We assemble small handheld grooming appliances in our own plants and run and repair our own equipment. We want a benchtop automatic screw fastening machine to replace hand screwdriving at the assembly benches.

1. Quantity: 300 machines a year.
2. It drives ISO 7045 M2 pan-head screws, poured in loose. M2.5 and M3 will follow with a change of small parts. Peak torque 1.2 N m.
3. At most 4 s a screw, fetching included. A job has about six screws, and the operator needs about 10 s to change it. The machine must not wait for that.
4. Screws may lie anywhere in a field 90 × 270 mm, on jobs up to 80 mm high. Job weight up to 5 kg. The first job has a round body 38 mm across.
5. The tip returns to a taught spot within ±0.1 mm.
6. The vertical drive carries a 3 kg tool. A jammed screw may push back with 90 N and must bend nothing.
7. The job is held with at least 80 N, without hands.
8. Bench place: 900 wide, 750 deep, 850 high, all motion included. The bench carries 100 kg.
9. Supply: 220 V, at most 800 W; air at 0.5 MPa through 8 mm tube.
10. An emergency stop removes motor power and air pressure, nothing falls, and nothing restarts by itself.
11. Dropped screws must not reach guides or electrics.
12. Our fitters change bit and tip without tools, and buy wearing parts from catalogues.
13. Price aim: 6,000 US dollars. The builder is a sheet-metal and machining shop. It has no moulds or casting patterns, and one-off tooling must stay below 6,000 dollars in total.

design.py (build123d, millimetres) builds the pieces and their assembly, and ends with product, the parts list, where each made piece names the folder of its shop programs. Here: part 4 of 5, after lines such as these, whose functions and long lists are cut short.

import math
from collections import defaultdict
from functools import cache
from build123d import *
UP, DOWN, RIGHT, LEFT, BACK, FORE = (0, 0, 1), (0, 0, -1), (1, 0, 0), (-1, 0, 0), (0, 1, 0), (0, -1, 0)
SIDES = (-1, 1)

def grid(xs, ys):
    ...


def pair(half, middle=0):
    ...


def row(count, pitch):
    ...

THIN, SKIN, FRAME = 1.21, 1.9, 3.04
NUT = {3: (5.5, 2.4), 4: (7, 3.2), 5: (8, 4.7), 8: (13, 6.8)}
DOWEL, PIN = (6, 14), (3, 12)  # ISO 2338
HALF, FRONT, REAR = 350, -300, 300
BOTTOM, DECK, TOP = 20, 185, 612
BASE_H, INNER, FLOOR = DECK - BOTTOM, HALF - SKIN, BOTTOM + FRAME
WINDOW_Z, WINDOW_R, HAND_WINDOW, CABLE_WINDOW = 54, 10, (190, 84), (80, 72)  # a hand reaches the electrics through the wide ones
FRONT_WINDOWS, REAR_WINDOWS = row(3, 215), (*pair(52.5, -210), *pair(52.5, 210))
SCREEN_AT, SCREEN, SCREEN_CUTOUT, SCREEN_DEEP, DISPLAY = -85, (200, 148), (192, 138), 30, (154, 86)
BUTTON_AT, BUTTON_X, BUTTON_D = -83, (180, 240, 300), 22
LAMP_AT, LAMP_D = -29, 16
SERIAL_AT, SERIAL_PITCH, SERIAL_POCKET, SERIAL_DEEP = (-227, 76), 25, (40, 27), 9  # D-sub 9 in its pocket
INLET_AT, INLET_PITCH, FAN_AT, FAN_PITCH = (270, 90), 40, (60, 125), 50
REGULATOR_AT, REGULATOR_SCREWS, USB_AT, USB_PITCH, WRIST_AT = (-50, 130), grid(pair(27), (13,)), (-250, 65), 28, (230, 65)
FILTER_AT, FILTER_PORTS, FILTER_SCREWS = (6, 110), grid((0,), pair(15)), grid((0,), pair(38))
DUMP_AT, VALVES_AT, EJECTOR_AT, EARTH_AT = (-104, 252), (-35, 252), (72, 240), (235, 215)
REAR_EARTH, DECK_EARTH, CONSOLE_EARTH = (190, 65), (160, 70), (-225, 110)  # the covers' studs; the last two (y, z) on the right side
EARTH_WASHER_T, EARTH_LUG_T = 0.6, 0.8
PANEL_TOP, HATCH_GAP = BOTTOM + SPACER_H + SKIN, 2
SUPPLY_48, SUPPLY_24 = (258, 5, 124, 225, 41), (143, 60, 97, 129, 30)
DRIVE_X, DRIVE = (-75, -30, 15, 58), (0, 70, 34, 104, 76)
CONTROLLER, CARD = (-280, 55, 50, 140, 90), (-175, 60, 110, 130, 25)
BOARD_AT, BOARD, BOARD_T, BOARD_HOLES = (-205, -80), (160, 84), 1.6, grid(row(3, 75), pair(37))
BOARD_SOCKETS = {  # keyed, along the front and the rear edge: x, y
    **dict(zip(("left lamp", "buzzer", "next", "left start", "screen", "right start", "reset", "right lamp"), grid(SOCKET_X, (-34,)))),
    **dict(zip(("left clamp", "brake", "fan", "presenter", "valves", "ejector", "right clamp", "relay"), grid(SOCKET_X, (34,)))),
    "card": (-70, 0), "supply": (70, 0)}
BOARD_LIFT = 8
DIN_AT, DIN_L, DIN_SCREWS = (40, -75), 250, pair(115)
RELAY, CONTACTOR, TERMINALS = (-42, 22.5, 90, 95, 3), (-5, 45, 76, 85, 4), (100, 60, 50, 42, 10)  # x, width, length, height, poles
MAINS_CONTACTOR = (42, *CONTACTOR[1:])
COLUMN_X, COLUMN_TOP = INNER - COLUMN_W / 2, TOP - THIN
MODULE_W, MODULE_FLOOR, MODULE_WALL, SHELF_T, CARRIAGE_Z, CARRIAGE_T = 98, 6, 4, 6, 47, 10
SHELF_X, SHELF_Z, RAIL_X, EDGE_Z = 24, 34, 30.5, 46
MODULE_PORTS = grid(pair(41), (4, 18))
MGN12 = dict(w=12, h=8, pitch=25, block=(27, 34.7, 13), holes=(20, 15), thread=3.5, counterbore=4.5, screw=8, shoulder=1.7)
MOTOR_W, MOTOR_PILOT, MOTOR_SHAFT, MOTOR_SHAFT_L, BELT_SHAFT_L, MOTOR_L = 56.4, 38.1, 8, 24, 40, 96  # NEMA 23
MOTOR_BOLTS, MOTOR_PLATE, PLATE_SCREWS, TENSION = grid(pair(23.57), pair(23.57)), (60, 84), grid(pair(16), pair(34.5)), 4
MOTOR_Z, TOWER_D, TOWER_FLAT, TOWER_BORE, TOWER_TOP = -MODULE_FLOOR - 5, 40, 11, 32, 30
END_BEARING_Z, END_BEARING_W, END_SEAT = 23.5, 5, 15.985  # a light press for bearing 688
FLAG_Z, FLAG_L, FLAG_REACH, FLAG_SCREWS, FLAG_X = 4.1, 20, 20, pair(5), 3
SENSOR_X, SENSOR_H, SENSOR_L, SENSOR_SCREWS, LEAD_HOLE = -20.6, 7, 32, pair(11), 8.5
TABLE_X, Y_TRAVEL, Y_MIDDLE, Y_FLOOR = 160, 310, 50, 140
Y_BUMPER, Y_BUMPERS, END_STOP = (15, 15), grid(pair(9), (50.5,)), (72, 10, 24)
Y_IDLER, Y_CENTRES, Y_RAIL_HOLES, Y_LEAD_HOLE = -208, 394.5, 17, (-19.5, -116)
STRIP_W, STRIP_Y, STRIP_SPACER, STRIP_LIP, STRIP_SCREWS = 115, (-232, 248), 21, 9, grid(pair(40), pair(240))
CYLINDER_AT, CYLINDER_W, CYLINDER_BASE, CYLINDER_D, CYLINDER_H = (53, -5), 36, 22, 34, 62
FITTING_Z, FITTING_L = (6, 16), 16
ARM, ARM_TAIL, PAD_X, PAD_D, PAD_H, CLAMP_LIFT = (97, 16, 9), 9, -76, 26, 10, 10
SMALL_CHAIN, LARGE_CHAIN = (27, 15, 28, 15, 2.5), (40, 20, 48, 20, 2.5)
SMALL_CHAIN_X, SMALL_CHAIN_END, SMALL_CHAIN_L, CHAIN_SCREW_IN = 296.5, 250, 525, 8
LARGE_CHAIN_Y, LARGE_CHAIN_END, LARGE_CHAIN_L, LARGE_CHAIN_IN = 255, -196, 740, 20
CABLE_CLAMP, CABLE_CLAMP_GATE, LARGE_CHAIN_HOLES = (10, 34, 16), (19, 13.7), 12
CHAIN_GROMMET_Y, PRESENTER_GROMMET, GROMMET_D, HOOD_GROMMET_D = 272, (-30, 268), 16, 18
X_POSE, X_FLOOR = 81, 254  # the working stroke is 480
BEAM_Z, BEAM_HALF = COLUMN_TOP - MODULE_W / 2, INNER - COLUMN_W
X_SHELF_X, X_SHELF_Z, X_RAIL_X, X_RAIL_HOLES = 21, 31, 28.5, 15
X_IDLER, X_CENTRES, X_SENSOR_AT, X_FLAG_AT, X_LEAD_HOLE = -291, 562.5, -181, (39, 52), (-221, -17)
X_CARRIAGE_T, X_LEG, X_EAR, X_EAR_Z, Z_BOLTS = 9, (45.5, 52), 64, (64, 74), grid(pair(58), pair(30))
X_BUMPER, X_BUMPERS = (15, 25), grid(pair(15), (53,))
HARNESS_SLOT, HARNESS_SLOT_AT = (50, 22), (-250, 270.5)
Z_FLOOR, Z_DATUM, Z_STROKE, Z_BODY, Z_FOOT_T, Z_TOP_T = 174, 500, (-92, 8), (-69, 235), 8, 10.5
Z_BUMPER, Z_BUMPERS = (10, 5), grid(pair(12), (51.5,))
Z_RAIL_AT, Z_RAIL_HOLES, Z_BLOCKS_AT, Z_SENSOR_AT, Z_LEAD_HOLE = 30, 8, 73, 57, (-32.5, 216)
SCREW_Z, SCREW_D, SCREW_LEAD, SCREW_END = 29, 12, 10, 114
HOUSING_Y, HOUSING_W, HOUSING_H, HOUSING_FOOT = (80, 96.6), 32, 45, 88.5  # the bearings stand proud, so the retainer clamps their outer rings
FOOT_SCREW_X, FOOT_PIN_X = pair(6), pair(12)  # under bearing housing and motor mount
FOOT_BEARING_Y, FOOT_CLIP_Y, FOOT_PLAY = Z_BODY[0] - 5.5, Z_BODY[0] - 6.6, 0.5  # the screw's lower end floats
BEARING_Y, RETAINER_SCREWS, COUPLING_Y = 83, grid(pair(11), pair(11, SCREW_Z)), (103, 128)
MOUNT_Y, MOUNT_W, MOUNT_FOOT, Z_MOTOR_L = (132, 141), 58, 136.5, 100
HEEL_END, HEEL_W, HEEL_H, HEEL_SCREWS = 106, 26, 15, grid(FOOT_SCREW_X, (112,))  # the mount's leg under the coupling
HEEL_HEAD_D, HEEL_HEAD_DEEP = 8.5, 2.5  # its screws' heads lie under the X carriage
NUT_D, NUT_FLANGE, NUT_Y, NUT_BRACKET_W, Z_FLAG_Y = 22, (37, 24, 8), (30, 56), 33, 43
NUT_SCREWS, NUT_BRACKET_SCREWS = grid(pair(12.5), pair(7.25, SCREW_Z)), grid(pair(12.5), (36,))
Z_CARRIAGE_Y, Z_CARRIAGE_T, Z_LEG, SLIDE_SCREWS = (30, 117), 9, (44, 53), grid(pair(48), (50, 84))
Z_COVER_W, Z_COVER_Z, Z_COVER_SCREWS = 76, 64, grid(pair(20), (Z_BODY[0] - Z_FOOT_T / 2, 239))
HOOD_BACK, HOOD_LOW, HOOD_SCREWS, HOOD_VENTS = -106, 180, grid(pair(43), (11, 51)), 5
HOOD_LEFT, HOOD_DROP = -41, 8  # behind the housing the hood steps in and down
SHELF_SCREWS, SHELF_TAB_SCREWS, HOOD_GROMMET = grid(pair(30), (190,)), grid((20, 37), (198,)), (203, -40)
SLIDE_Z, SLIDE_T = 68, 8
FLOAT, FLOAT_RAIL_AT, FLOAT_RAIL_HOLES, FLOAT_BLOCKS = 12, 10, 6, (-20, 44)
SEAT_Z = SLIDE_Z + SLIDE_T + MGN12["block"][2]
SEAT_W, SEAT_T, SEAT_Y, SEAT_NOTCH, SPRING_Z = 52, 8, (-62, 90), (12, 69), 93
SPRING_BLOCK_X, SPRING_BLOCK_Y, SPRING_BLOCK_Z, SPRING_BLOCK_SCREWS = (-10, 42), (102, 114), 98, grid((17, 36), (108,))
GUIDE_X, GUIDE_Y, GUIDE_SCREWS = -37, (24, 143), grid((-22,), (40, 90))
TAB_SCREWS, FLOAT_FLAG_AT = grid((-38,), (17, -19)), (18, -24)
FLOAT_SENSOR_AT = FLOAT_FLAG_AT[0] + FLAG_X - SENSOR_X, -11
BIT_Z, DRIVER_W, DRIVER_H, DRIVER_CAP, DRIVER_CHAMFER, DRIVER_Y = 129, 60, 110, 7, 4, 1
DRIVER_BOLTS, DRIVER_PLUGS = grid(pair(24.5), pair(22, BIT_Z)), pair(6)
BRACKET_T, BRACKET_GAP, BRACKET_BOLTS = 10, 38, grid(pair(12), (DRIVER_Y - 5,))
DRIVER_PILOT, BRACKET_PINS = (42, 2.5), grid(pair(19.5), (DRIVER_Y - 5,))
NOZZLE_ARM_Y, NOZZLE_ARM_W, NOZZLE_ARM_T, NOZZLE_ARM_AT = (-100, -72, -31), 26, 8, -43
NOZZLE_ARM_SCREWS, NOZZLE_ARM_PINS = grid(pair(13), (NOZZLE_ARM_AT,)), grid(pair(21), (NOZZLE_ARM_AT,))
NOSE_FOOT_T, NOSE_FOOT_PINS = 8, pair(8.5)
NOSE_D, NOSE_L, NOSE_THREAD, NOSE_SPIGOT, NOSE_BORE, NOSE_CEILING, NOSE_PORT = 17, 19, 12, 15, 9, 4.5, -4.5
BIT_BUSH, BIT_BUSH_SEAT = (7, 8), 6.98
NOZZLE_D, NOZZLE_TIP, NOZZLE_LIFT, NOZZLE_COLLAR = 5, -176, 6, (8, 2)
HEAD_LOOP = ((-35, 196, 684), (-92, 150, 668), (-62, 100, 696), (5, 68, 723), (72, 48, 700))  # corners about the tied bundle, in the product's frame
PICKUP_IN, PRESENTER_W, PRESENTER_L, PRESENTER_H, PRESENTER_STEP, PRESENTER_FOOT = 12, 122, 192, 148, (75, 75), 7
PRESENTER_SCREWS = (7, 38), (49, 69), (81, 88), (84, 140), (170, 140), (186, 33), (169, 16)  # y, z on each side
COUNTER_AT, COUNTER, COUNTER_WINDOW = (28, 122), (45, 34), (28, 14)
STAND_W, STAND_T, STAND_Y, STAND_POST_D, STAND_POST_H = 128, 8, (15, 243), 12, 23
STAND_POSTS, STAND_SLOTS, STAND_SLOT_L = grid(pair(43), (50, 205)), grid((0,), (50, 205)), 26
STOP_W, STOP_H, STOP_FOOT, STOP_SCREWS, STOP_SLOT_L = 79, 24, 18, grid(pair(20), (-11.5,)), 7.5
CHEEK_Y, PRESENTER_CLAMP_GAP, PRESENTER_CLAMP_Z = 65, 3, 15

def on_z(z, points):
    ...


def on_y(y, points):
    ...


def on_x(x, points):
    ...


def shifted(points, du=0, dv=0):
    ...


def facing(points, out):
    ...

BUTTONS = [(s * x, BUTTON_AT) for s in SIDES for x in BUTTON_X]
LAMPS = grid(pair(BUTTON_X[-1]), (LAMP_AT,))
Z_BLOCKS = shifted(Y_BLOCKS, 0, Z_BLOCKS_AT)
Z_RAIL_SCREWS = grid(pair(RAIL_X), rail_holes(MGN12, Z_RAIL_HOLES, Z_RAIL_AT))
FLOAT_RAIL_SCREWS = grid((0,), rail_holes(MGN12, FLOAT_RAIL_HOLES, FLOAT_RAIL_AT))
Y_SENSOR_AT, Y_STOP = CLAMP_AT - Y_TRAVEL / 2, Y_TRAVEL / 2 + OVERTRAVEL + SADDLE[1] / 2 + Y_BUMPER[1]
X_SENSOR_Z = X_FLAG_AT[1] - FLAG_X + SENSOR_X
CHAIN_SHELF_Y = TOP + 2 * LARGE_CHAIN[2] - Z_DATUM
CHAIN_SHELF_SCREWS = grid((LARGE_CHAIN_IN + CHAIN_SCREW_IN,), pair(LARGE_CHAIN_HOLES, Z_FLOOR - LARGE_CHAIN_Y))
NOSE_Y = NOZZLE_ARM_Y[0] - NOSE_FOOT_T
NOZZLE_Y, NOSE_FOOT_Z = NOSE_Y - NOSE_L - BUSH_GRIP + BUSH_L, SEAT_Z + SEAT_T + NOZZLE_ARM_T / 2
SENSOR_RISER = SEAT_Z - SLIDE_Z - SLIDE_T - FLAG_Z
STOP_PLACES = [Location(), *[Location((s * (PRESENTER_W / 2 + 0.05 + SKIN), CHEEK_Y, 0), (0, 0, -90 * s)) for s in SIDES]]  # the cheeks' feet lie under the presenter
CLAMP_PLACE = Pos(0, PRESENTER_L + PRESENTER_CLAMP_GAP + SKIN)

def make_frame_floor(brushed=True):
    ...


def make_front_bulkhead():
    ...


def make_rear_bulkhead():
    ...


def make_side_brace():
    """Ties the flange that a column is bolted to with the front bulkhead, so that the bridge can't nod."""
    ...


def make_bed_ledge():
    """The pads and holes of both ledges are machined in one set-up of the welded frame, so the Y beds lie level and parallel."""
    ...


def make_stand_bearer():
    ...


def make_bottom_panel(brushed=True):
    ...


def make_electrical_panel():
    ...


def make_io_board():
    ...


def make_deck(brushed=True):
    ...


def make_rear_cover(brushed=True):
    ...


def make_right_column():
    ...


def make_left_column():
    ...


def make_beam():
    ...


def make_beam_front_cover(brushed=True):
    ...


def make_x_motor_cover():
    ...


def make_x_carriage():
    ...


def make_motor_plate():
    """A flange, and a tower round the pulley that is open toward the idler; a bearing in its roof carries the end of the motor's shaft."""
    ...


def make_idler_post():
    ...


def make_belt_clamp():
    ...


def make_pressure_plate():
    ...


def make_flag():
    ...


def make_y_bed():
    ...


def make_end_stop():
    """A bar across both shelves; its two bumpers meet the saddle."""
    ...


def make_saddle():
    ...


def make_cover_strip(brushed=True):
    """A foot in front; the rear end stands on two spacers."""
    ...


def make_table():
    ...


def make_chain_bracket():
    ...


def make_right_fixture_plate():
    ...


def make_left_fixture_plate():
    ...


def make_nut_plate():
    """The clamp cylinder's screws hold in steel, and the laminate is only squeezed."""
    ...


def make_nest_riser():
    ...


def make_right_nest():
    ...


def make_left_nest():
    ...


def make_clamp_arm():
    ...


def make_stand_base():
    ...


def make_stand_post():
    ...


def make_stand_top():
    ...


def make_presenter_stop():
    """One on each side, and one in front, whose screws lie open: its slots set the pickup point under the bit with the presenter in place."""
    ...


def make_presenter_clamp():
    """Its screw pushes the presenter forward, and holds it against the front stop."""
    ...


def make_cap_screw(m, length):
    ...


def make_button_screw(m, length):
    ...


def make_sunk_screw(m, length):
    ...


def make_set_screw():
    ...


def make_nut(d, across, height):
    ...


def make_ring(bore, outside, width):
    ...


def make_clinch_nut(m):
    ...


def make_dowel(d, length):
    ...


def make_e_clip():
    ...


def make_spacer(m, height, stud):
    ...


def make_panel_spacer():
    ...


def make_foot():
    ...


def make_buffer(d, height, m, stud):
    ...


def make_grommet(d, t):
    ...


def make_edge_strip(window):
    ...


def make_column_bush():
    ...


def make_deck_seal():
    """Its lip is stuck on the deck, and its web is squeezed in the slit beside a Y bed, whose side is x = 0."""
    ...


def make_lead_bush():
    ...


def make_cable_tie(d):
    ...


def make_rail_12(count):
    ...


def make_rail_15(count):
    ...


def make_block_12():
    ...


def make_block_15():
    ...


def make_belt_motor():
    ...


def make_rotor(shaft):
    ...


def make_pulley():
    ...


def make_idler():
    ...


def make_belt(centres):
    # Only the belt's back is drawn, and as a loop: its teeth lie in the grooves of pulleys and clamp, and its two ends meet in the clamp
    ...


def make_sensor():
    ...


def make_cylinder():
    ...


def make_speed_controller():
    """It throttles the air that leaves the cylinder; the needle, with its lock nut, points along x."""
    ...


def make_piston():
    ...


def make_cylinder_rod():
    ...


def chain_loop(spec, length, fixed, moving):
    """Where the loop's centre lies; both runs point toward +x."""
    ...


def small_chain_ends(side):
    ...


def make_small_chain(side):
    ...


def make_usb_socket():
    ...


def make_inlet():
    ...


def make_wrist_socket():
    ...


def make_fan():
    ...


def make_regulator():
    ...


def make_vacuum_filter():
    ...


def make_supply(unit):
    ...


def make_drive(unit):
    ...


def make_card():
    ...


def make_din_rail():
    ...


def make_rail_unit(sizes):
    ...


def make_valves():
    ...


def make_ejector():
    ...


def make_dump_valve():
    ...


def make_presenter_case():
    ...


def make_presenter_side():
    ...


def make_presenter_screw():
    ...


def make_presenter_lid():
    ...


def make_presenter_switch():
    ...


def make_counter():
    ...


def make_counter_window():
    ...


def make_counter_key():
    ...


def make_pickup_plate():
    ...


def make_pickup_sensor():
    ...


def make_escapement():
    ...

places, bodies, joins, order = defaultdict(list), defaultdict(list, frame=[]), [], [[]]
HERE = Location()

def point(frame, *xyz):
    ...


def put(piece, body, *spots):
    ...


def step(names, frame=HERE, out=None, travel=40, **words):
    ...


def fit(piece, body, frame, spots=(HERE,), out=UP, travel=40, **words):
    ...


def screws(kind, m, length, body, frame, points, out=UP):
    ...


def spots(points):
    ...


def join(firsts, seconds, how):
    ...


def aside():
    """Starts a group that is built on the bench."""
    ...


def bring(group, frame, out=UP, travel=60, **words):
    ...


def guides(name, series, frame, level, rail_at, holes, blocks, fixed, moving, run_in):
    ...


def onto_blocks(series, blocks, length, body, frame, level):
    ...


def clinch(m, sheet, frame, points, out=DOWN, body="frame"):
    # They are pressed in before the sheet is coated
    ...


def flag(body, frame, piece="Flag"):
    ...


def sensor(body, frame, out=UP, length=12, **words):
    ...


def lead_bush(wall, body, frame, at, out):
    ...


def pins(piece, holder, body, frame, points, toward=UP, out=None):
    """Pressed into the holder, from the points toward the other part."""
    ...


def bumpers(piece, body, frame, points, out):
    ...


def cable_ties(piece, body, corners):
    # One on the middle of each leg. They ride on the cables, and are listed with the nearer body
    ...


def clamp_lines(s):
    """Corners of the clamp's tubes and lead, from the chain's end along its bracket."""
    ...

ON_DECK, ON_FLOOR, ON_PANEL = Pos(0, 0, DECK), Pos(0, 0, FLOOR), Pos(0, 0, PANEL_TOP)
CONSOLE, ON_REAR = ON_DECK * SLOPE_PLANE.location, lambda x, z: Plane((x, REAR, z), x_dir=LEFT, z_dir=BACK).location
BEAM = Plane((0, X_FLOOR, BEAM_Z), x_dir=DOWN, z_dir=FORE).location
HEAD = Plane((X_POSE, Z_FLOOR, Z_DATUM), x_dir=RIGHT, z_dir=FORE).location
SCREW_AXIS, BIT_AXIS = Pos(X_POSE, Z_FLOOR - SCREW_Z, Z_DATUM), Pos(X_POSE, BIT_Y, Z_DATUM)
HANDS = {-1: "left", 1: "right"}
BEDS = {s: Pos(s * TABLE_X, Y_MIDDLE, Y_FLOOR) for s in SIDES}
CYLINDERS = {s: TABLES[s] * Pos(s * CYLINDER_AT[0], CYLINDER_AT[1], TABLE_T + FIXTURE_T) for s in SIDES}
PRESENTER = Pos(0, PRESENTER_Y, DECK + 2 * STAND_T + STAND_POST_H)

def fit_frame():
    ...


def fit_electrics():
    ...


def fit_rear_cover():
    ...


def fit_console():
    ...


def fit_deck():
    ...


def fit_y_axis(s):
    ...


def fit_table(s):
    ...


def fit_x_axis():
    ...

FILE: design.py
def fit_z_axis():
    fixed, slide, rotor = "x carriage", "z slide", "z rotor"
    rings = lambda piece, y: put(f"{piece} outer", fixed, SCREW_AXIS * Pos(0, 0, y)) + put(f"{piece} inner", rotor, SCREW_AXIS * Pos(0, 0, y))

    def pin_down(y):
        pins("Pin", ["Z body-1"], fixed, HEAD, on_z(-MODULE_FLOOR, grid(FOOT_PIN_X, (y,))), out=DOWN)
        screws("Button", 4, 12, fixed, HEAD, on_z(-MODULE_FLOOR, grid(FOOT_SCREW_X, (y,))), DOWN)

    aside()
    lead_bush(fit("Z body", fixed, HEAD), fixed, HEAD, (*Z_LEAD_HOLE, -MODULE_FLOOR), DOWN)
    aside()
    step(put("Ball screw", rotor, SCREW_AXIS) + put("Ball nut", slide, SCREW_AXIS * Pos(0, 0, NUT_Y[1])))
    aside()
    fit("Nut bracket", slide, HEAD)
    flag(slide, HEAD * Pos(FLAG_X, Z_FLAG_Y, FLAG_Z))
    bring("nut bracket", HERE, DOWN, 140)
    screws("Cap", 4, 16, slide, HEAD, on_y(NUT_Y[1] + NUT_FLANGE[2], NUT_SCREWS), BACK)
    aside()
    fit("Bearing housing", fixed, HEAD)
    for y in (BEARING_Y, BEARING_Y + 7):
        step(rings("Fixed bearing", y), HERE, UP, 16)
    fit("Bearing retainer", fixed, HEAD, [Pos(0, BEARING_Y + 14, 0)], BACK)
    screws("Cap", 3, 8, fixed, HEAD, on_y(BEARING_Y + 14 + FRAME, RETAINER_SCREWS), BACK)
    bring("fixed bearing", HERE)
    fit("Fine nut M8", rotor, SCREW_AXIS, [Pos(0, 0, BEARING_Y + 14)], travel=20)
    coupling = fit("Coupling", rotor, SCREW_AXIS, travel=15)
    bring("ball screw", HEAD, UP, 70)
    pin_down(HOUSING_FOOT)
    sensor(fixed, HEAD * Pos(SENSOR_X, Z_SENSOR_AT), None, path=[[0, 0, -60], [0, -60, 0]])
    guides("Z", MGN12, HEAD, SHELF_Z, grid(pair(RAIL_X), (Z_RAIL_AT,)), Z_RAIL_SCREWS, Z_BLOCKS, fixed, slide, 240)
    aside()
    motor = SCREW_AXIS * Pos(0, 0, MOUNT_Y[1]) * Rot(180, 0, 0)
    step(put("Z motor", fixed, motor) + put("Z rotor", rotor, motor))
    fit("Z motor mount", fixed, HEAD, out=FORE)
    screws("Cap", 4, 10, fixed, HEAD, on_y(MOUNT_Y[0] + 4.2, shifted(MOTOR_BOLTS, 0, SCREW_Z)), FORE)
    bumpers("Z bumper", fixed, HEAD, on_y(MOUNT_Y[0], Z_BUMPERS), FORE)
    bring("Z motor", HERE, travel=130)
    pin_down(MOUNT_FOOT)
    screws("Button", 4, 12, fixed, HEAD, on_z(HEEL_HEAD_DEEP - MODULE_FLOOR, HEEL_SCREWS), DOWN)
    join(["Ball screw-1", "Z rotor-1"], coupling, "clamp")
    step(rings("Foot bearing", FOOT_BEARING_Y), HERE, DOWN, 10)
    fit("E-clip", rotor, SCREW_AXIS, [Pos(0, 0, FOOT_CLIP_Y)], LEFT, 8)
    aside()
    fit("Z foot plate", fixed, HEAD, [Pos(0, Z_BODY[0], 0)])
    bumpers("Z bumper", fixed, HEAD, on_y(Z_BODY[0], Z_BUMPERS), BACK)
    bring("Z foot", HEAD, FORE)
    screws("Cap", 4, 12, fixed, HEAD, on_y(Z_BODY[0] - Z_FOOT_T + 4.2, MODULE_PORTS), FORE)
    fit("Z top plate", fixed, HEAD, [Pos(0, Z_BODY[1], 0)], BACK)
    screws("Cap", 4, 12, fixed, HEAD, on_y(Z_BODY[1] + Z_TOP_T - 4.5, MODULE_PORTS), BACK)
    fit("Z carriage", slide, HEAD)
    onto_blocks(MGN12, Z_BLOCKS, 8, slide, HEAD, CARRIAGE_Z)
    screws("Cap", 4, 12, slide, HEAD, on_z(CARRIAGE_Z + Z_CARRIAGE_T - 4.2, NUT_BRACKET_SCREWS))
    fit("Z cover", fixed, HEAD, [Pos(0, 0, Z_COVER_Z)])
    screws("Button", 3, 8, fixed, HEAD, on_z(Z_COVER_Z, Z_COVER_SCREWS))
    aside()
    shelf = fit("Chain shelf", fixed, HEAD)
    clinch(3, shelf, HEAD, on_y(CHAIN_SHELF_Y - SKIN, CHAIN_SHELF_SCREWS), FORE, fixed)
    clinch(3, shelf, HEAD, on_z(HOOD_BACK + THIN + SKIN, SHELF_TAB_SCREWS), UP, fixed)
    bring("chain shelf", HEAD, DOWN)
    screws("Button", 4, 6, fixed, HEAD, on_z(-MODULE_FLOOR - SKIN, SHELF_SCREWS), DOWN)
    bring("Z module", HEAD, travel=130)
    screws("Cap", 5, 16, fixed, BEAM * Pos(0, X_POSE), on_z(X_EAR_Z[0], Z_BOLTS), DOWN)
    flag(fixed, BEAM * Pos(0, X_POSE) * Plane((X_LEG[1], *X_FLAG_AT), x_dir=UP, z_dir=LEFT).location, "X flag")
    fit("Large chain", "frame", Pos(0, LARGE_CHAIN_Y, TOP), out=BACK, travel=70)
    for body, x, z in (("frame", LARGE_CHAIN_END, TOP), (fixed, X_POSE + LARGE_CHAIN_IN, Z_DATUM + CHAIN_SHELF_Y)):  # the same screws hold the chain's end and its cables
        end = Pos(x + CHAIN_SCREW_IN, LARGE_CHAIN_Y, z + LARGE_CHAIN[4])
        fit("Cable clamp", body, end, travel=25)
        screws("Cap", 3, 25, body, end, on_z(CABLE_CLAMP[2], grid((0,), pair(LARGE_CHAIN_HOLES))))
    aside()
    hood = fit("Z hood", fixed, HEAD)
    join(fit("Hood grommet", fixed, HEAD, facing(on_x(HOOD_LEFT, [HOOD_GROMMET]), LEFT), FORE), hood, "press")
    bring("hood", HEAD, BACK, 80)
    screws("Button", 3, 8, fixed, HEAD, on_y(Z_BODY[1] + Z_TOP_T + THIN, HOOD_SCREWS), BACK)
    screws("Button", 3, 5, fixed, HEAD, on_z(HOOD_BACK, SHELF_TAB_SCREWS), DOWN)


def fit_head():
    slide, body, face = "z slide", "float", SLIDE_Z + SLIDE_T
    aside()
    fit("Slide plate", slide, HEAD)
    fit("Hose guide", slide, HEAD)
    screws("Button", 3, 6, slide, HEAD, on_z(face + SKIN, GUIDE_SCREWS))
    fit("Side tab", slide, HEAD)
    screws("Cap", 3, 8, slide, HEAD, on_z(face + FRAME, TAB_SCREWS))
    guides("Float", MGN12, HEAD, face, [(0, FLOAT_RAIL_AT)], FLOAT_RAIL_SCREWS, grid((0,), FLOAT_BLOCKS), slide, body, 130)
    aside()
    pins("Pin", fit("Driver seat", body, HEAD), body, HEAD, on_z(SEAT_Z, BRACKET_PINS + NOZZLE_ARM_PINS))
    fit("Driver bracket", body, HEAD)
    screws("Sunk", 4, 16, body, HEAD, on_z(SEAT_Z, BRACKET_BOLTS), DOWN)
    flag(body, HEAD * Location((*FLOAT_FLAG_AT, SEAT_Z), (0, 0, 180)))
    bring("driver seat", HEAD)
    onto_blocks(MGN12, grid((0,), FLOAT_BLOCKS), 8, body, HEAD, SEAT_Z)
    fit("Sensor riser", slide, HEAD, [Pos(*FLOAT_SENSOR_AT, face)], RIGHT)
    sensor(slide, HEAD * Location((*FLOAT_SENSOR_AT, face + SENSOR_RISER), (0, 0, 180)), LEFT, 20)
    fit("Float spring", body, Pos(X_POSE, Z_FLOOR - SPRING_Z, Z_DATUM + SEAT_NOTCH[1]))
    fit("Spring block", slide, HEAD)
    screws("Cap", 4, 25, slide, HEAD, on_z(SPRING_BLOCK_Z - 4.2, SPRING_BLOCK_SCREWS))
    fit("Shoulder screw", body, HEAD, facing([(0, SPRING_BLOCK_Y[1], SPRING_Z)], BACK), BACK, 55)
    driver = BIT_AXIS * Pos(0, 0, DRIVER_Y)
    case = [name for piece in ("Driver body", "Driver nose", "Driver top") for name in put(piece, body, driver)]
    step(case + put("Driver plug", body, *[driver * Pos(x, 0, DRIVER_H) for x in DRIVER_PLUGS]) + put("Spindle", "spindle", driver), path=[[0, 0, 4], [0, -70, 0]])
    screws("Cap", 4, 16, body, HEAD, on_y(DRIVER_Y - BRACKET_T, DRIVER_BOLTS), FORE)
    nose = BIT_AXIS * Pos(0, 0, NOSE_Y)
    aside()
    fit("Nozzle arm", body, HEAD)
    aside()
    pins("Pin", fit("Nose foot", body, HEAD), body, HEAD, on_y(NOSE_Y, grid(NOSE_FOOT_PINS, (NOSE_FOOT_Z,))), BACK)
    bring("nose foot", HEAD, FORE)
    screws("Cap", 4, 12, body, HEAD, [(0, NOSE_Y + 4.2, NOSE_FOOT_Z)], FORE)
    aside()
    piece = fit("Nosepiece", body, nose)
    join(fit("Bit bush", body, nose, [Pos(0, 0, NOSE_SPIGOT - BIT_BUSH[1])], travel=10), piece, "press")
    fit("Vacuum barb", body, nose, facing([(0, NOSE_D / 2 - 1, NOSE_PORT)], BACK), BACK, 6)
    bring("nosepiece", HERE, DOWN, 20)
    fit("Nose nut", body, nose, [Pos(0, 0, NOSE_FOOT_T)], travel=10)
    bring("nozzle holder", HEAD, None, path=[[0, -6, 0], [0, 0, -60]])
    screws("Cap", 4, 12, body, HEAD, on_z(SEAT_Z + SEAT_T + NOZZLE_ARM_T - 3, NOZZLE_ARM_SCREWS))
    join(fit("Bit", "spindle", BIT_AXIS, out=DOWN, travel=110), ["Spindle-1"], "snap")  # the quick chuck's ball and sleeve
    fit("Nozzle spring", body, BIT_AXIS, [Pos(0, 0, NOZZLE_Y + NOZZLE_COLLAR[1])], DOWN, 75)
    fit("Nozzle", "nozzle", BIT_AXIS, [Pos(0, 0, NOZZLE_Y)], DOWN, 70)
    fit("Nozzle bush", body, BIT_AXIS, [Pos(0, 0, NOZZLE_Y)], DOWN, 60)
    bring("head", HEAD, travel=100)
    screws("Cap", 4, 12, slide, HEAD, on_z(face - 4.2, SLIDE_SCREWS))
    cable_ties("Bundle tie", "x carriage", HEAD_LOOP[:2])
    cable_ties("Bundle tie", slide, HEAD_LOOP[2:])


def fit_presenter():
    top = ON_DECK * Pos(0, 0, STAND_T + STAND_POST_H)
    aside()
    fit("Stand base", "frame", ON_DECK)
    fit("Stand post", "frame", ON_DECK, spots(on_z(STAND_T, STAND_POSTS)))
    screws("Sunk", 5, 16, "frame", ON_DECK, on_z(0, STAND_POSTS), DOWN)
    bring("stand", HERE)
    screws("Cap", 5, 16, "frame", ON_DECK, on_z(STAND_T, STAND_SLOTS))
    plate = fit("Stand top", "frame", top)
    screws("Sunk", 5, 16, "frame", top, on_z(STAND_T, STAND_POSTS))
    fit("Presenter stop", "frame", PRESENTER, STOP_PLACES)
    aside()
    clinch(4, fit("Presenter clamp", "frame", PRESENTER * CLAMP_PLACE), PRESENTER * CLAMP_PLACE, [(0, -SKIN, PRESENTER_CLAMP_Z)], FORE)
    bring("presenter clamp", HERE)
    for place in (*STOP_PLACES, CLAMP_PLACE):
        screws("Button", 4, 8, "frame", PRESENTER * place, on_z(SKIN, STOP_SCREWS))
    parts = {"Presenter case": [0], "Presenter side": pair(PRESENTER_W / 2 - 1.25), "Presenter lid": [0], "Presenter switch": [0], "Counter": [0], "Counter window": [0],
             "Counter key": [COUNTER_AT[0] + x for x in (-14, -2, 14)], "Pickup plate": [0], "Pickup sensor": pair(26), "Escapement": [0]}
    heads = [PRESENTER * head for s in SIDES for head in facing(on_x(s * PRESENTER_W / 2, PRESENTER_SCREWS), (s, 0, 0))]
    unit = step([name for piece, xs in parts.items() for name in put(piece, "frame", *[PRESENTER * Pos(x, 0) for x in xs])] + put("Presenter screw", "frame", *heads), HERE, UP)
    join(unit[:1], plate, "rests")
    screws("Cap", 4, 10, "frame", PRESENTER, [(0, PRESENTER_L + 10, PRESENTER_CLAMP_Z)], BACK)


def fit_all():
    fit_frame()
    fit_electrics()
    fit_rear_cover()
    fit_deck()
    for s in SIDES:
        fit_y_axis(s)
    fit_presenter()
    for s in SIDES:
        fit_table(s)
    fit_x_axis()
    fit_z_axis()
    fit_head()
    fit_console()  # last: the leads are plugged in through the front bulkhead's windows


# Leads to the electrical panel and to the covers need a service loop of 200, which is not drawn

cables = []
BEND = 3.3  # radius, in diameters
JACKET, GREY, TUBE, LIVE, NEUTRAL, EARTH, PLUS = "black rubber", "grey plastic", "#dfe3e8 plastic", "brown plastic", "blue plastic", "#7fb52a plastic", "red plastic"
FRONT_LANE, MIDDLE_LANE, REAR_LANE, OVER_DRIVES = -150, -10, 144, 142  # y, y, y, z
LAYER, COLUMN_ENTRY, DUCT_Y = 6.5, 88, 269.2  # the harness climbs the left column in three layers
ABREAST = {"power": (6, -6), "encoder": (5, -0.3), "third": (4, 4.4), "fourth": (3, 7.9)}  # diameter, place across a layer
BEHIND_DRIVER = {  # the vacuum tube and the float sensor's lead, between slide plate and driver seat
    "third": ((-2, 150, 116), (-22, 120, 84), (-22, -38, 84), (-9, -62, 84), (-9, -85, 84)),
    "fourth": ((3, 150, 114), (-17, 120, 82), (-17, 95, 82), (FLOAT_SENSOR_AT[0], 95, 82), (FLOAT_SENSOR_AT[0], 25, 89), (FLOAT_SENSOR_AT[0], FLOAT_SENSOR_AT[1] + SENSOR_L / 2, 89))}


def run(start, moves, *levels, to=None):
    """Corners from start: each word of moves changes those axes, to the next of levels or, when they are used up, to the end's."""
    corners, levels = [list(start)], list(levels)
    for word in moves.split():
        corners.append(list(corners[-1]))
        for k in map("xyz".index, word):
            corners[-1][k] = levels.pop(0) if levels else to[k]
    return corners


def riding(body, corners):
    return [(body, Vector(*tuple(corner)[:3]), *tuple(corner)[3:]) for corner in corners]


def cable(d, finish, fixed, *moving):
    """Through the corners on the frame, then those on other bodies; each is rounded, to its fourth number if it has one."""
    corners = riding("frame", fixed) + [corner for part in moving for corner in part]
    legs = [b[1] - a[1] for a, b in zip(corners, corners[1:])]
    through = [(*corners[0][:2], legs[0])]
    for (body, p, *radius), before, after in zip(corners[1:], legs, legs[1:]):
        back = max([BEND * d, *radius]) * math.tan(math.radians(before.get_angle(after)) / 2)
        for leg, s in ((before, -1), (after, 1)):
            spot = p + leg * (s * min(back / leg.length, 0.5 if radius else 1))
            through += [(body, spot, leg)] * ((spot - through[-1][1]).length > 0.5)
    through.append((*corners[-1][:2], legs[-1]))
    cables.append({"d": d, "finish": finish, "through": [[body, [round(v, 2) for v in p], [round(v, 3) for v in ahead.normalized()]] for body, p, ahead in through]})


def in_bundle(corners, across, up):
    """Free corners, as smooth as their legs allow, for the cable that lies so far beside the bundle's middle."""
    points, side, out = [Vector(p) for p in corners], Vector(UP), []
    for before, p, after in zip(points[:1] + points, points, points[1:] + points[-1:]):
        ahead = (after - before).normalized()
        side = (side - ahead * side.dot(ahead)).normalized()
        out.append([*(p + side * up + ahead.cross(side) * across), math.inf])
    return out


def wire(d, finish, start, end, moves, *levels):
    cable(d, finish, run(start, moves, *levels, to=end))


def supply_terminal(unit, k):
    """0 live, 1 neutral, 2 earth, 3 and 4 minus, 5 and 6 plus."""
    x, y, _, length, height = unit
    return x + row(7, 9.5)[k], y + 7 - length / 2, PANEL_TOP + height / 2 - 2


def rail_terminal(unit, side, k):
    x, width, length, height, poles = unit
    return x + row(poles, width / poles)[k], DIN_AT[1] + side * (length / 2 - 7), PANEL_TOP + 0.7 * height - 3


def drive_plug(unit, k, x=0):
    """0 step, 1 supply, 2 motor, 3 encoder."""
    return unit[0] + x - 4, unit[1] + row(4, 24)[k], PANEL_TOP + unit[4] + 8


def card_plug(side, k, y=0):
    return CARD[0] + side * (CARD[2] / 2 - 8), CARD[1] + row(4, 30)[k] + y, PANEL_TOP + CARD[4] + 8


def socket(name):
    return *shifted([BOARD_SOCKETS[name]], *BOARD_AT)[0], PANEL_TOP + BOARD_LIFT + BOARD_T


def valve_port(k, side):
    return VALVES_AT[0] + row(3, 20)[k], VALVES_AT[1] + 8 * side, FLOOR + 52


def ejector_port(side):
    return EJECTOR_AT[0], EJECTOR_AT[1] + 16 * side, FLOOR + 38


def filter_port(k):
    """0 from the nosepiece, 1 to the ejector."""
    return FILTER_AT[0], REAR - 12, FILTER_AT[1] + FILTER_PORTS[k][1]


def behind_console(at, deep):
    return [point(CONSOLE, *at, -deep), point(CONSOLE, *at, -deep - 14)]


def lay_power():
    stud, inlet = (*EARTH_AT, FLOOR + 13), lambda k: (INLET_AT[0] + 8 * k, REAR - 40, INLET_AT[1])
    for k, colour in enumerate((LIVE, NEUTRAL)):
        wire(2.8, colour, inlet(k), rail_terminal(TERMINALS, 1, 4 + 3 * k), "y xy z", MIDDLE_LANE - 6 * k)
        wire(2.8, colour, rail_terminal(TERMINALS, -1, 4 + 3 * k), rail_terminal(MAINS_CONTACTOR, -1, 2 - k), "z xy z", 123 + 5 * k)
        wire(2.8, colour, rail_terminal(MAINS_CONTACTOR, 1, 2 - k), supply_terminal(SUPPLY_48, k), "z xy z", 123 + 4 * k)
        wire(2.8, colour, rail_terminal(TERMINALS, 1, 5 + 3 * k), supply_terminal(SUPPLY_24, k), "z xy z", 76 + 5 * k)
    wire(2.8, EARTH, inlet(-1), stud, "y xy z", 238)
    wire(2.8, EARTH, stud, supply_terminal(SUPPLY_48, 2), "z xy z", 82)
    wire(2.8, EARTH, supply_terminal(SUPPLY_48, 2), supply_terminal(SUPPLY_24, 2), "z xy z", 100)
    wire(2.8, EARTH, (WRIST_AT[0], REAR - 14, WRIST_AT[1]), stud, "xy z")
    wire(2.8, EARTH, (REAR_EARTH[0], REAR - 12, REAR_EARTH[1]), stud, "y xy z", 250)
    wire(2.8, EARTH, (HALF - 12, *DECK_EARTH), stud, "x y xy z", 294, 205)
    wire(2.8, EARTH, (HALF - 12, *CONSOLE_EARTH), stud, "x yz xy y xy z", 322, -205, 88, 250, -195, 200)
    for k, colour in enumerate((JACKET, PLUS)):
        wire(3.6, colour, supply_terminal(SUPPLY_48, 4 + k), rail_terminal(CONTACTOR, -1, 1 + k), "z xy xy z", 116 - 6 * k, 25, DIN_AT[1] - 42)
    for k, x in enumerate(DRIVE_X):
        wire(5, GREY, rail_terminal(CONTACTOR, 1, 1 + k // 2), drive_plug(DRIVE, 1, x), "z xy z", OVER_DRIVES + 2 + 6 * (k % 2))
        wire(4, GREY, card_plug(1, k), drive_plug(DRIVE, 0, x), "z x z xy z", 100, -100, OVER_DRIVES - 8 + 6 * k)
    wire(5, GREY, rail_terminal(CONTACTOR, 1, 1), drive_plug(CONTROLLER, 1), "z y x z xy z", 114, MIDDLE_LANE, -240, 160)
    wire(4, GREY, card_plug(-1, 2, -6), drive_plug(CONTROLLER, 0), "z xy z", 152)
    wire(5, GREY, supply_terminal(SUPPLY_24, 5), socket("supply"), "z xy x xy z", 70, 100, MIDDLE_LANE - 6, -75)
    wire(6, GREY, socket("card"), card_plug(-1, 0), "z xy z", 96)
    wire(4, GREY, socket("relay"), rail_terminal(RELAY, 1, 0), "z xy z", 122)
    wire(3, GREY, rail_terminal(RELAY, 1, 2), rail_terminal(CONTACTOR, 1, 0), "z xy z", 128)
    wire(3, GREY, rail_terminal(RELAY, -1, 2), rail_terminal(MAINS_CONTACTOR, -1, 0), "z xy z", 124)


def lay_console():
    names = ("left start", "next", "buzzer", "right start", "reset", "stop", "left lamp", "right lamp")
    for k, (name, at) in enumerate(zip(names, BUTTONS + LAMPS)):
        *start, corner = behind_console(at, 1.7 * (LAMP_D if at in LAMPS else BUTTON_D))
        x, z = max(min(at[0], 288), -288), 48 + 4 * k if at in LAMPS else corner[2]
        moves, levels = ("z xy", [z, x, FRONT_LANE - 10]) if at in LAMPS else ("xy", [x, FRONT_LANE - 10 + 4 * k])
        if name == "stop":
            cable(4, GREY, start + run(corner, moves + " xy z xy z", *levels, 0, FRONT_LANE + 15, 125, to=rail_terminal(RELAY, -1, 1)))
        else:
            corners = start + run(corner, moves + (" x y z" if x > 0 else " xy z"), *levels, to=socket(name))
            for d, finish, off in [(3, GREY, 0)] if at in LAMPS else [(1.8, PLUS, 1.2), (1.8, JACKET, -1.2)]:
                cable(d, finish, [(x + off, y + off, z) for x, y, z in corners])
        if name == "reset":  # its second contact
            *start, corner = behind_console((at[0] + 6, at[1]), 1.7 * BUTTON_D)
            cable(3, GREY, start + run(corner, "xyz x z xy z", at[0] - 20, FRONT_LANE + 10, corner[2] - 8, -70, 125, to=rail_terminal(RELAY, -1, 0)))
    *start, corner = behind_console((-65, SCREEN_AT - 20), SCREEN_DEEP)
    cable(4, GREY, start + run(corner, "y xy z", FRONT_LANE, to=socket("screen")))
    *start, corner = behind_console((-45, SCREEN_AT - 10), SCREEN_DEEP)
    cable(4, GREY, start + run(corner, "y xyz xy z", FRONT_LANE, -110, -90, 104, to=card_plug(-1, 1, -6)))
    wire(4, GREY, (HALF - SERIAL_DEEP - 10, *SERIAL_AT), card_plug(-1, 1, 6), "x yz x yz xy z", 270, FRONT_LANE - 14, 64, -100, -60, 110)
    wire(4, JACKET, (USB_AT[0], REAR - 20, USB_AT[1]), card_plug(-1, 2, 6), "y xyz xy z", 210, -236, 160, 100)
    wire(3, JACKET, (FAN_AT[0] - 16, REAR - SKIN - 15, FAN_AT[1] - 27), socket("fan"), "y x yz xy z", 165, -108, 120, 84)


def lay_air():
    wire(6, NEUTRAL, (REGULATOR_AT[0], REAR - 12, REGULATOR_AT[1]), (DUMP_AT[0], DUMP_AT[1] + 16, FLOOR + 42), "y x z")
    wire(6, NEUTRAL, (DUMP_AT[0] + 15, DUMP_AT[1], FLOOR + 10), (VALVES_AT[0] - 33, VALVES_AT[1], FLOOR + 10), "x")
    wire(3, GREY, (DUMP_AT[0], DUMP_AT[1] - 14, FLOOR + 58), rail_terminal(RELAY, 1, 1), "z xy y x y z xy z", 92, -84, 200, 156, -113, -5, 128)
    wire(4, TUBE, filter_port(1), ejector_port(1), "y x z")
    wire(6, NEUTRAL, valve_port(2, -1), ejector_port(-1), "z xy z", 102)
    wire(4, GREY, (VALVES_AT[0], VALVES_AT[1] - 38, FLOOR + 32), socket("valves"), "y x yz xy z", 160, -106, 110, 76)
    wire(3, GREY, (EJECTOR_AT[0], EJECTOR_AT[1] - 26, FLOOR + 24), socket("ejector"), "y x yz xy z", 166, -100, 10, 72)
    wire(4, JACKET, point(PRESENTER, PRESENTER_GROMMET[0], PRESENTER_L, 36), socket("presenter"), "y z y z y x y xy z", PRESENTER_GROMMET[1], 150, 215, 108, 150, -112, 100)


def round_the_loop(spec, centre, ahead, lift=0):
    """The lower and the upper corner of a drag chain's bend."""
    radius = spec[2] + lift
    return [[*(Vector(centre) + (Vector(ahead) + (0, 0, s)) * radius), radius - 1] for s in SIDES]

def lay_table(s):
    table, hand = f"{HANDS[s]} table", HANDS[s]
    motor = BEDS[s] * Pos(0, Y_IDLER + Y_CENTRES - MOTOR_W / 2 - 4, MOTOR_Z - MOTOR_L + 26)
    for k, kind in enumerate(("power", "encoder")):
        wire(ABREAST[kind][0], JACKET, point(motor, 12 * k - 6, 0, 4 * s - 2 * s * k), drive_plug(DRIVE, 2 + k, DRIVE_X[2 + (s > 0)]), "y x z y z", REAR_LANE + 4 - 8 * k, drive_plug(DRIVE, 0, DRIVE_X[2 + (s > 0)])[0], OVER_DRIVES + 8 - 8 * k)
    lead = run(point(BEDS[s], SENSOR_X, Y_SENSOR_AT + SENSOR_L / 2, SENSOR_H - 1.5), "y z", Y_MIDDLE + Y_LEAD_HOLE[1], 108 + 2 * s)
    cable(3, GREY, lead[:-1] + run(lead[-1], "y x xy z", MIDDLE_LANE + 8 + 2 * s, -200, to=card_plug(-1, 3, 2.5 * s - 7.5)))
    height, radius, fitting = SMALL_CHAIN[1], SMALL_CHAIN[2], lambda z: point(CYLINDERS[s], 0, CYLINDER_W / 2 + FITTING_L, z)
    loop = -chain_loop(SMALL_CHAIN, SMALL_CHAIN_L, *small_chain_ends(s))
    reed = point(CYLINDERS[s], s * (CYLINDER_D / 2 - 1), 5, CYLINDER_BASE + 8)
    for k, (d, finish, goal) in enumerate(((4, TUBE, fitting(FITTING_Z[0])), (3, JACKET, reed), (4, TUBE, fitting(FITTING_Z[1])))):
        x, y, z = s * SMALL_CHAIN_X + 3.6 * (k - 1), CHAIN_GROMMET_Y, DECK + height / 2
        if finish == TUBE:
            below = run(valve_port(s > 0, k - 1), "z xy x", 116 + 2.5 * k, s * 110, y, x)
        else:
            below = run(socket(f"{hand} clamp"), "z y x y xy" if s > 0 else "z xy y xy", *((104, MIDDLE_LANE - 12, 286) if s > 0 else (104, -246, 0)), 200, x, y)
        bend = round_the_loop(SMALL_CHAIN, (x, loop, z + radius), FORE, -1)
        first, *free = clamp_lines(s)
        free = [(x, first[1], bend[1][2]), *in_bundle(free, 2 * (k - 1), 3 * (k % 2) - 1), (goal[0], goal[1] + 25, goal[2], math.inf), goal]
        cable(d, finish, below + [(x, y, z + 1), bend[0]], riding(table, bend[1:] + free))


def up_the_column(layer, kind, start, moves, *levels):
    """From the base to the beam's duct; the moves lead to the rear bulkhead's window."""
    across, x = ABREAST[kind][1], -COLUMN_X - 4.2 + layer * LAYER
    gate = (REAR_WINDOWS[0] - 20 + 18 * layer + across, DUCT_Y + across, COLUMN_ENTRY + layer * LAYER)
    corners = run(start, moves, *levels, to=gate)
    return corners[:-1] + run(corners[-1], "x z", x, BEAM_Z + (2 - layer) * LAYER)


def from_drive(layer, kind, x):
    k = list(ABREAST).index(kind)
    return up_the_column(layer, kind, drive_plug(DRIVE, 2 + k, x), "z y z x y", OVER_DRIVES + 8 - 8 * k, REAR_LANE + 4 - 8 * k)


def through_large_chain(layer, kind, below):
    """The corners on the frame, and the one that goes with the carriage."""
    across, lift = ABREAST[kind][1], (0.5 - layer) * LAYER
    y, z = LARGE_CHAIN_Y + across, TOP + LARGE_CHAIN[1] / 2
    bend = round_the_loop(LARGE_CHAIN, (chain_loop(LARGE_CHAIN, LARGE_CHAIN_L, LARGE_CHAIN_END, X_POSE + LARGE_CHAIN_IN), y, z + LARGE_CHAIN[2]), RIGHT, -lift)
    rise = run(below[-1], "xy z x xy", HARNESS_SLOT_AT[0] - 10 - lift, HARNESS_SLOT_AT[1] + across, z + lift, HARNESS_SLOT_AT[0] + 19, LARGE_CHAIN_END - 4, y)
    return below[:-1] + rise + bend[:1], bend[1]


def lay_bridge():
    outlet = BEAM * Pos(0, X_IDLER + X_CENTRES - MOTOR_W / 2 - 4, MOTOR_Z - MOTOR_L + 26)
    for k, kind in enumerate(("power", "encoder")):
        below, goal = from_drive(2, kind, DRIVE_X[1]), point(outlet, 3 - 7 * k, 0, 0)
        cable(ABREAST[kind][0], JACKET, below[:-1] + run(below[-1], "xyz y x", 212 - 8 * k, DUCT_Y + 2, goal[2], to=goal))
    below, goal = up_the_column(2, "fourth", card_plug(-1, 3, 0), "z xy y", COLUMN_ENTRY + 2 * LAYER, REAR_WINDOWS[0] + 24, REAR_LANE), point(BEAM, MODULE_W / 2 + 5, X_SENSOR_AT - SENSOR_L / 2, X_SENSOR_Z)
    cable(3, GREY, below[:-1] + run(below[-1], "xy z yz x", X_LEAD_HOLE[0], X_FLOOR - X_LEAD_HOLE[1], goal[2] - 7, to=goal))

    # To the Z module
    for k, kind in enumerate(("power", "encoder", "third")):
        below = from_drive(0, kind, DRIVE_X[0]) if k < 2 else up_the_column(0, kind, socket("brake"), "z xy y xy y", COLUMN_ENTRY, -242, 0, 135, REAR_WINDOWS[0] - 15, 165, DUCT_Y + ABREAST[kind][1])
        fixed, bend = through_large_chain(0, kind, below)
        goal = point(HEAD, 5 - 7 * k, MOUNT_Y[1] + Z_MOTOR_L - 24.5, SCREW_Z - MOTOR_W / 2 - 4)
        cable(ABREAST[kind][0], JACKET, fixed, riding("x carriage", [bend] + run((goal[0], *bend[1:3]), "yz", to=goal)))
    fixed, bend = through_large_chain(0, "fourth", up_the_column(0, "fourth", card_plug(-1, 3, 5), "z xy y", COLUMN_ENTRY, REAR_WINDOWS[0] - 12, REAR_LANE + 20))
    trough = [point(HEAD, *p) for p in ((*Z_LEAD_HOLE, -30), (*Z_LEAD_HOLE, 5), (Z_LEAD_HOLE[0], 110, 5), (SENSOR_X, 84, 5), (SENSOR_X, Z_SENSOR_AT + SENSOR_L / 2, 5))]
    cable(3, GREY, fixed, riding("x carriage", [bend, (trough[0][0], *bend[1:3]), *trough]))

    # To the head: out of the hood's left side, and over a free loop that Z flexes
    starts = {"power": (drive_plug(CONTROLLER, 2), "z xy z y", 164, REAR_WINDOWS[0] - 8, REAR_LANE), "encoder": (drive_plug(CONTROLLER, 3), "z xy z y", 156, REAR_WINDOWS[0] - 2, REAR_LANE),
              "third": (filter_port(0), "yz x"), "fourth": (card_plug(-1, 3, 10), "z xy y", COLUMN_ENTRY + LAYER, REAR_WINDOWS[0] + 6, REAR_LANE + 10)}
    for k, (kind, start) in enumerate(starts.items()):
        fixed, bend = through_large_chain(1, kind, up_the_column(1, kind, *start))
        loop = in_bundle([point(HEAD, HOOD_LEFT + x, *HOOD_GROMMET) for x in (16, -14)] + list(HEAD_LOOP), 5.6 * (k % 2) - 2.8, 2.2 - 5 * (k // 2))
        hood = [bend, (X_POSE + 8, *bend[1:3])] + loop[:4]
        if k < 2:
            plug = point(BIT_AXIS, DRIVER_PLUGS[1 - k], 0, DRIVER_Y + DRIVER_H + 18)
            down = riding("float", loop[4:] + [(*plug[:2], plug[2] + 25, math.inf), plug])
        else:
            guide = [point(HEAD, *p) for p in BEHIND_DRIVER[kind]]
            barb = [point(HEAD, 0, NOSE_Y + NOSE_PORT, z) for z in (84, BIT_Z - NOSE_D / 2 - 7)] * (k == 2)
            down = riding("z slide", loop[4:] + guide) + riding("float", barb)
        cable(ABREAST[kind][0], JACKET, fixed, riding("x carriage", hood), down)


def lay_cables():
    lay_power()
    lay_console()
    lay_air()
    for s in SIDES:
        lay_table(s)
    lay_bridge()
    return cables


if __name__ == "__main__":
    fit_all()
    assembly = Compound(children=[
        places["Frame floor"][0] * make_frame_floor(),  # Frame floor-1
        places["Front bulkhead"][0] * make_front_bulkhead(),  # Front bulkhead-1
        places["Rear bulkhead"][0] * make_rear_bulkhead(),  # Rear bulkhead-1
        *[at * make_side_brace() for at in places["Side brace"]],  # Side brace
        *[at * make_bed_ledge() for at in places["Bed ledge"]],  # Bed ledge
        places["Stand bearer"][0] * make_stand_bearer(),  # Stand bearer-1
        *[at * make_clinch_nut(5) for at in places["Clinch nut M5"]],  # Clinch nut M5
        *[at * make_dowel(*DOWEL) for at in places["Dowel"]],  # Dowel
        *[at * make_edge_strip(HAND_WINDOW) for at in places["Front edge strip"]],  # Front edge strip
        *[at * make_edge_strip(CABLE_WINDOW) for at in places["Rear edge strip"]],  # Rear edge strip
        places["Middle edge strip"][0] * make_edge_strip(HAND_WINDOW),  # Middle edge strip-1
        *[at * make_foot() for at in places["Foot"]],  # Foot
        *[at * make_nut(8, *NUT[8]) for at in places["Nut M8"]],  # Nut M8
        places["Left column"][0] * make_left_column(),  # Left column-1
        places["Right column"][0] * make_right_column(),  # Right column-1
        *[at * make_cap_screw(8, 20) for at in places["Cap screw M8x20"]],  # Cap screw M8x20
        *[at * make_column_bush() for at in places["Column bush"]],  # Column bush
        *[at * make_cap_screw(5, 16) for at in places["Cap screw M5x16"]],  # Cap screw M5x16
        *[at * make_ring(5.3, 10, EARTH_WASHER_T) for at in places["Earth washer"]],  # Earth washer
        *[at * make_ring(5.3, 10, EARTH_LUG_T) for at in places["Earth lug"]],  # Earth lug
        *[at * make_nut(5, *NUT[5]) for at in places["Earth nut"]],  # Earth nut
        places["Dump valve"][0] * make_dump_valve(),  # Dump valve-1
        places["Valves"][0] * make_valves(),  # Valves-1
        places["Ejector"][0] * make_ejector(),  # Ejector-1
        *[at * make_button_screw(4, 6) for at in places["Button screw M4x6"]],  # Button screw M4x6
        places["Bottom panel"][0] * make_bottom_panel(),  # Bottom panel-1
        *[at * make_panel_spacer() for at in places["Panel spacer"]],  # Panel spacer
        places["Electrical panel"][0] * make_electrical_panel(),  # Electrical panel-1
        *[at * make_clinch_nut(4) for at in places["Clinch nut M4"]],  # Clinch nut M4
        *[at * make_clinch_nut(3) for at in places["Clinch nut M3"]],  # Clinch nut M3
        places["DIN rail"][0] * make_din_rail(),  # DIN rail-1
        places["Safety relay"][0] * make_rail_unit(RELAY),  # Safety relay-1
        *[at * make_rail_unit(CONTACTOR) for at in places["Contactor"]],  # Contactor
        places["Terminals"][0] * make_rail_unit(TERMINALS),  # Terminals-1
        places["Motor supply"][0] * make_supply(SUPPLY_48),  # Motor supply-1
        places["Control supply"][0] * make_supply(SUPPLY_24),  # Control supply-1
        places["Spindle controller"][0] * make_drive(CONTROLLER),  # Spindle controller-1
        places["Motion card"][0] * make_card(),  # Motion card-1
        *[at * make_drive(DRIVE) for at in places["Stepper drive"]],  # Stepper drive
        *[at * make_spacer(3, BOARD_LIFT, 4) for at in places["Board spacer"]],  # Board spacer
        places["IO board"][0] * make_io_board(),  # IO board-1
        *[at * make_button_screw(3, 6) for at in places["Button screw M3x6"]],  # Button screw M3x6
        places["Rear cover"][0] * make_rear_cover(),  # Rear cover-1
        *[at * make_button_screw(5, 12) for at in places["Button screw M5x12"]],  # Button screw M5x12
        places["Mains inlet"][0] * make_inlet(),  # Mains inlet-1
        places["USB socket"][0] * make_usb_socket(),  # USB socket-1
        places["Regulator"][0] * make_regulator(),  # Regulator-1
        places["Vacuum filter"][0] * make_vacuum_filter(),  # Vacuum filter-1
        places["Wrist strap socket"][0] * make_wrist_socket(),  # Wrist strap socket-1
        *[at * make_nut(8, 13, 4) for at in places["Fine nut M8"]],  # Fine nut M8
        places["Fan"][0] * make_fan(),  # Fan-1
        *[at * make_button_screw(4, 22) for at in places["Button screw M4x22"]],  # Button screw M4x22
        *[at * make_nut(4, *NUT[4]) for at in places["Nut M4"]],  # Nut M4
        *[at * make_button_screw(4, 8) for at in places["Button screw M4x8"]],  # Button screw M4x8
        places["Deck"][0] * make_deck(),  # Deck-1
        *[at * make_grommet(GROMMET_D, SKIN) for at in places["Grommet"]],  # Grommet
        *[at * make_y_bed() for at in places["Y bed"]],  # Y bed
        *[at * make_lead_bush() for at in places["Lead bush"]],  # Lead bush
        *[at * make_sensor() for at in places["Sensor"]],  # Sensor
        *[at * make_button_screw(3, 12) for at in places["Button screw M3x12"]],  # Button screw M3x12
        *[at * make_rail_12(Y_RAIL_HOLES) for at in places["Y rail"]],  # Y rail
        *[at * make_cap_screw(3, 8) for at in places["Cap screw M3x8"]],  # Cap screw M3x8
        *[at * make_block_12() for at in places["Y block"]],  # Y block
        *[at * make_idler_post() for at in places["Idler post"]],  # Idler post
        *[at * make_idler() for at in places["Idler"]],  # Idler
        *[at * make_ring(8.25, 13, 5) for at in places["Idler bearing outer"]],  # Idler bearing outer
        *[at * make_ring(6, 8.2, 5) for at in places["Idler bearing inner"]],  # Idler bearing inner
        *[at * make_ring(6.05, 8, 8) for at in places["Idler sleeve"]],  # Idler sleeve
        *[at * make_e_clip() for at in places["E-clip"]],  # E-clip
        *[at * make_motor_plate() for at in places["Motor plate"]],  # Motor plate
        *[at * make_ring(10.65, 16, END_BEARING_W) for at in places["End bearing outer"]],  # End bearing outer
        *[at * make_ring(MOTOR_SHAFT, 10.6, END_BEARING_W) for at in places["End bearing inner"]],  # End bearing inner
        *[at * make_belt_motor() for at in places["Belt motor"]],  # Belt motor
        *[at * make_rotor(BELT_SHAFT_L) for at in places["Belt rotor"]],  # Belt rotor
        *[at * make_pulley() for at in places["Pulley"]],  # Pulley
        *[at * make_set_screw() for at in places["Set screw"]],  # Set screw
        *[at * make_sunk_screw(4, 12) for at in places["Sunk screw M4x12"]],  # Sunk screw M4x12
        *[at * make_cap_screw(4, 10) for at in places["Cap screw M4x10"]],  # Cap screw M4x10
        *[at * make_saddle() for at in places["Saddle"]],  # Saddle
        *[at * make_belt_clamp() for at in places["Belt clamp"]],  # Belt clamp
        *[at * make_pressure_plate() for at in places["Pressure plate"]],  # Pressure plate
        *[at * make_cap_screw(4, 12) for at in places["Cap screw M4x12"]],  # Cap screw M4x12
        *[at * make_flag() for at in places["Flag"]],  # Flag
        *[at * make_button_screw(3, 5) for at in places["Button screw M3x5"]],  # Button screw M3x5
        *[at * make_cap_screw(3, 10) for at in places["Cap screw M3x10"]],  # Cap screw M3x10
        *[at * make_belt(Y_CENTRES) for at in places["Y belt"]],  # Y belt
        *[at * make_end_stop() for at in places["End stop"]],  # End stop
        *[at * make_buffer(*Y_BUMPER, 4, 6) for at in places["Bumper"]],  # Bumper
        *[at * make_cap_screw(5, 30) for at in places["Cap screw M5x30"]],  # Cap screw M5x30
        *[at * make_deck_seal() for at in places["Deck seal"]],  # Deck seal
        *[at * make_spacer(4, STRIP_SPACER, 8) for at in places["Strip spacer"]],  # Strip spacer
        *[at * make_cover_strip() for at in places["Cover strip"]],  # Cover strip
        places["Stand base"][0] * make_stand_base(),  # Stand base-1
        *[at * make_stand_post() for at in places["Stand post"]],  # Stand post
        *[at * make_sunk_screw(5, 16) for at in places["Sunk screw M5x16"]],  # Sunk screw M5x16
        places["Stand top"][0] * make_stand_top(),  # Stand top-1
        *[at * make_presenter_stop() for at in places["Presenter stop"]],  # Presenter stop
        places["Presenter clamp"][0] * make_presenter_clamp(),  # Presenter clamp-1
        places["Presenter case"][0] * make_presenter_case(),  # Presenter case-1
        *[at * make_presenter_side() for at in places["Presenter side"]],  # Presenter side
        places["Presenter lid"][0] * make_presenter_lid(),  # Presenter lid-1
        places["Presenter switch"][0] * make_presenter_switch(),  # Presenter switch-1
        places["Counter"][0] * make_counter(),  # Counter-1
        places["Counter window"][0] * make_counter_window(),  # Counter window-1
        *[at * make_counter_key() for at in places["Counter key"]],  # Counter key
        places["Pickup plate"][0] * make_pickup_plate(),  # Pickup plate-1
        *[at * make_pickup_sensor() for at in places["Pickup sensor"]],  # Pickup sensor
        places["Escapement"][0] * make_escapement(),  # Escapement-1
        *[at * make_presenter_screw() for at in places["Presenter screw"]],  # Presenter screw
        *[at * make_table() for at in places["Table"]],  # Table
        *[at * make_cap_screw(5, 12) for at in places["Cap screw M5x12"]],  # Cap screw M5x12
        places["Left chain"][0] * make_small_chain(-1),  # Left chain-1
        *[at * make_chain_bracket() for at in places["Chain bracket"]],  # Chain bracket
        *[at * make_nut(3, *NUT[3]) for at in places["Nut M3"]],  # Nut M3
        *[at * make_button_screw(3, 10) for at in places["Button screw M3x10"]],  # Button screw M3x10
        places["Left fixture plate"][0] * make_left_fixture_plate(),  # Left fixture plate-1
        *[at * make_nest_riser() for at in places["Nest riser"]],  # Nest riser
        places["Left nest"][0] * make_left_nest(),  # Left nest-1
        *[at * make_sunk_screw(5, 30) for at in places["Sunk screw M5x30"]],  # Sunk screw M5x30
        *[at * make_cylinder() for at in places["Cylinder"]],  # Cylinder
        *[at * make_piston() for at in places["Piston"]],  # Piston
        *[at * make_cylinder_rod() for at in places["Cylinder rod"]],  # Cylinder rod
        *[at * make_speed_controller() for at in places["Speed controller"]],  # Speed controller
        *[at * make_nut_plate() for at in places["Nut plate"]],  # Nut plate
        *[at * make_cap_screw(3, 25) for at in places["Cap screw M3x25"]],  # Cap screw M3x25
        *[at * make_clamp_arm() for at in places["Clamp arm"]],  # Clamp arm
        *[at * make_buffer(PAD_D, PAD_H, 4, 7) for at in places["Clamp pad"]],  # Clamp pad
        *[at * make_cap_screw(6, 16) for at in places["Cap screw M6x16"]],  # Cap screw M6x16
        *[at * make_cable_tie(8.5) for at in places["Tube tie"]],  # Tube tie
        places["Right chain"][0] * make_small_chain(1),  # Right chain-1
        places["Right fixture plate"][0] * make_right_fixture_plate(),  # Right fixture plate-1
        places["Right nest"][0] * make_right_nest(),  # Right nest-1
        places["Beam"][0] * make_beam(),  # Beam-1
        *[at * make_rail_15(X_RAIL_HOLES) for at in places["X rail"]],  # X rail
        *[at * make_block_15() for at in places["X block"]],  # X block
        places["X carriage"][0] * make_x_carriage(),  # X carriage-1
        places["X belt"][0] * make_belt(X_CENTRES),  # X belt-1
        places["X motor cover"][0] * make_x_motor_cover(),  # X motor cover-1
        *[at * make_cap_screw(8, 35) for at in places["Cap screw M8x35"]],  # Cap screw M8x35
        *[at * make_buffer(*X_BUMPER, 4, 6) for at in places["X bumper"]],  # X bumper
        places["Beam front cover"][0] * make_beam_front_cover(),  # Beam front cover-1
        *[at * make_button_screw(3, 8) for at in places["Button screw M3x8"]],  # Button screw M3x8
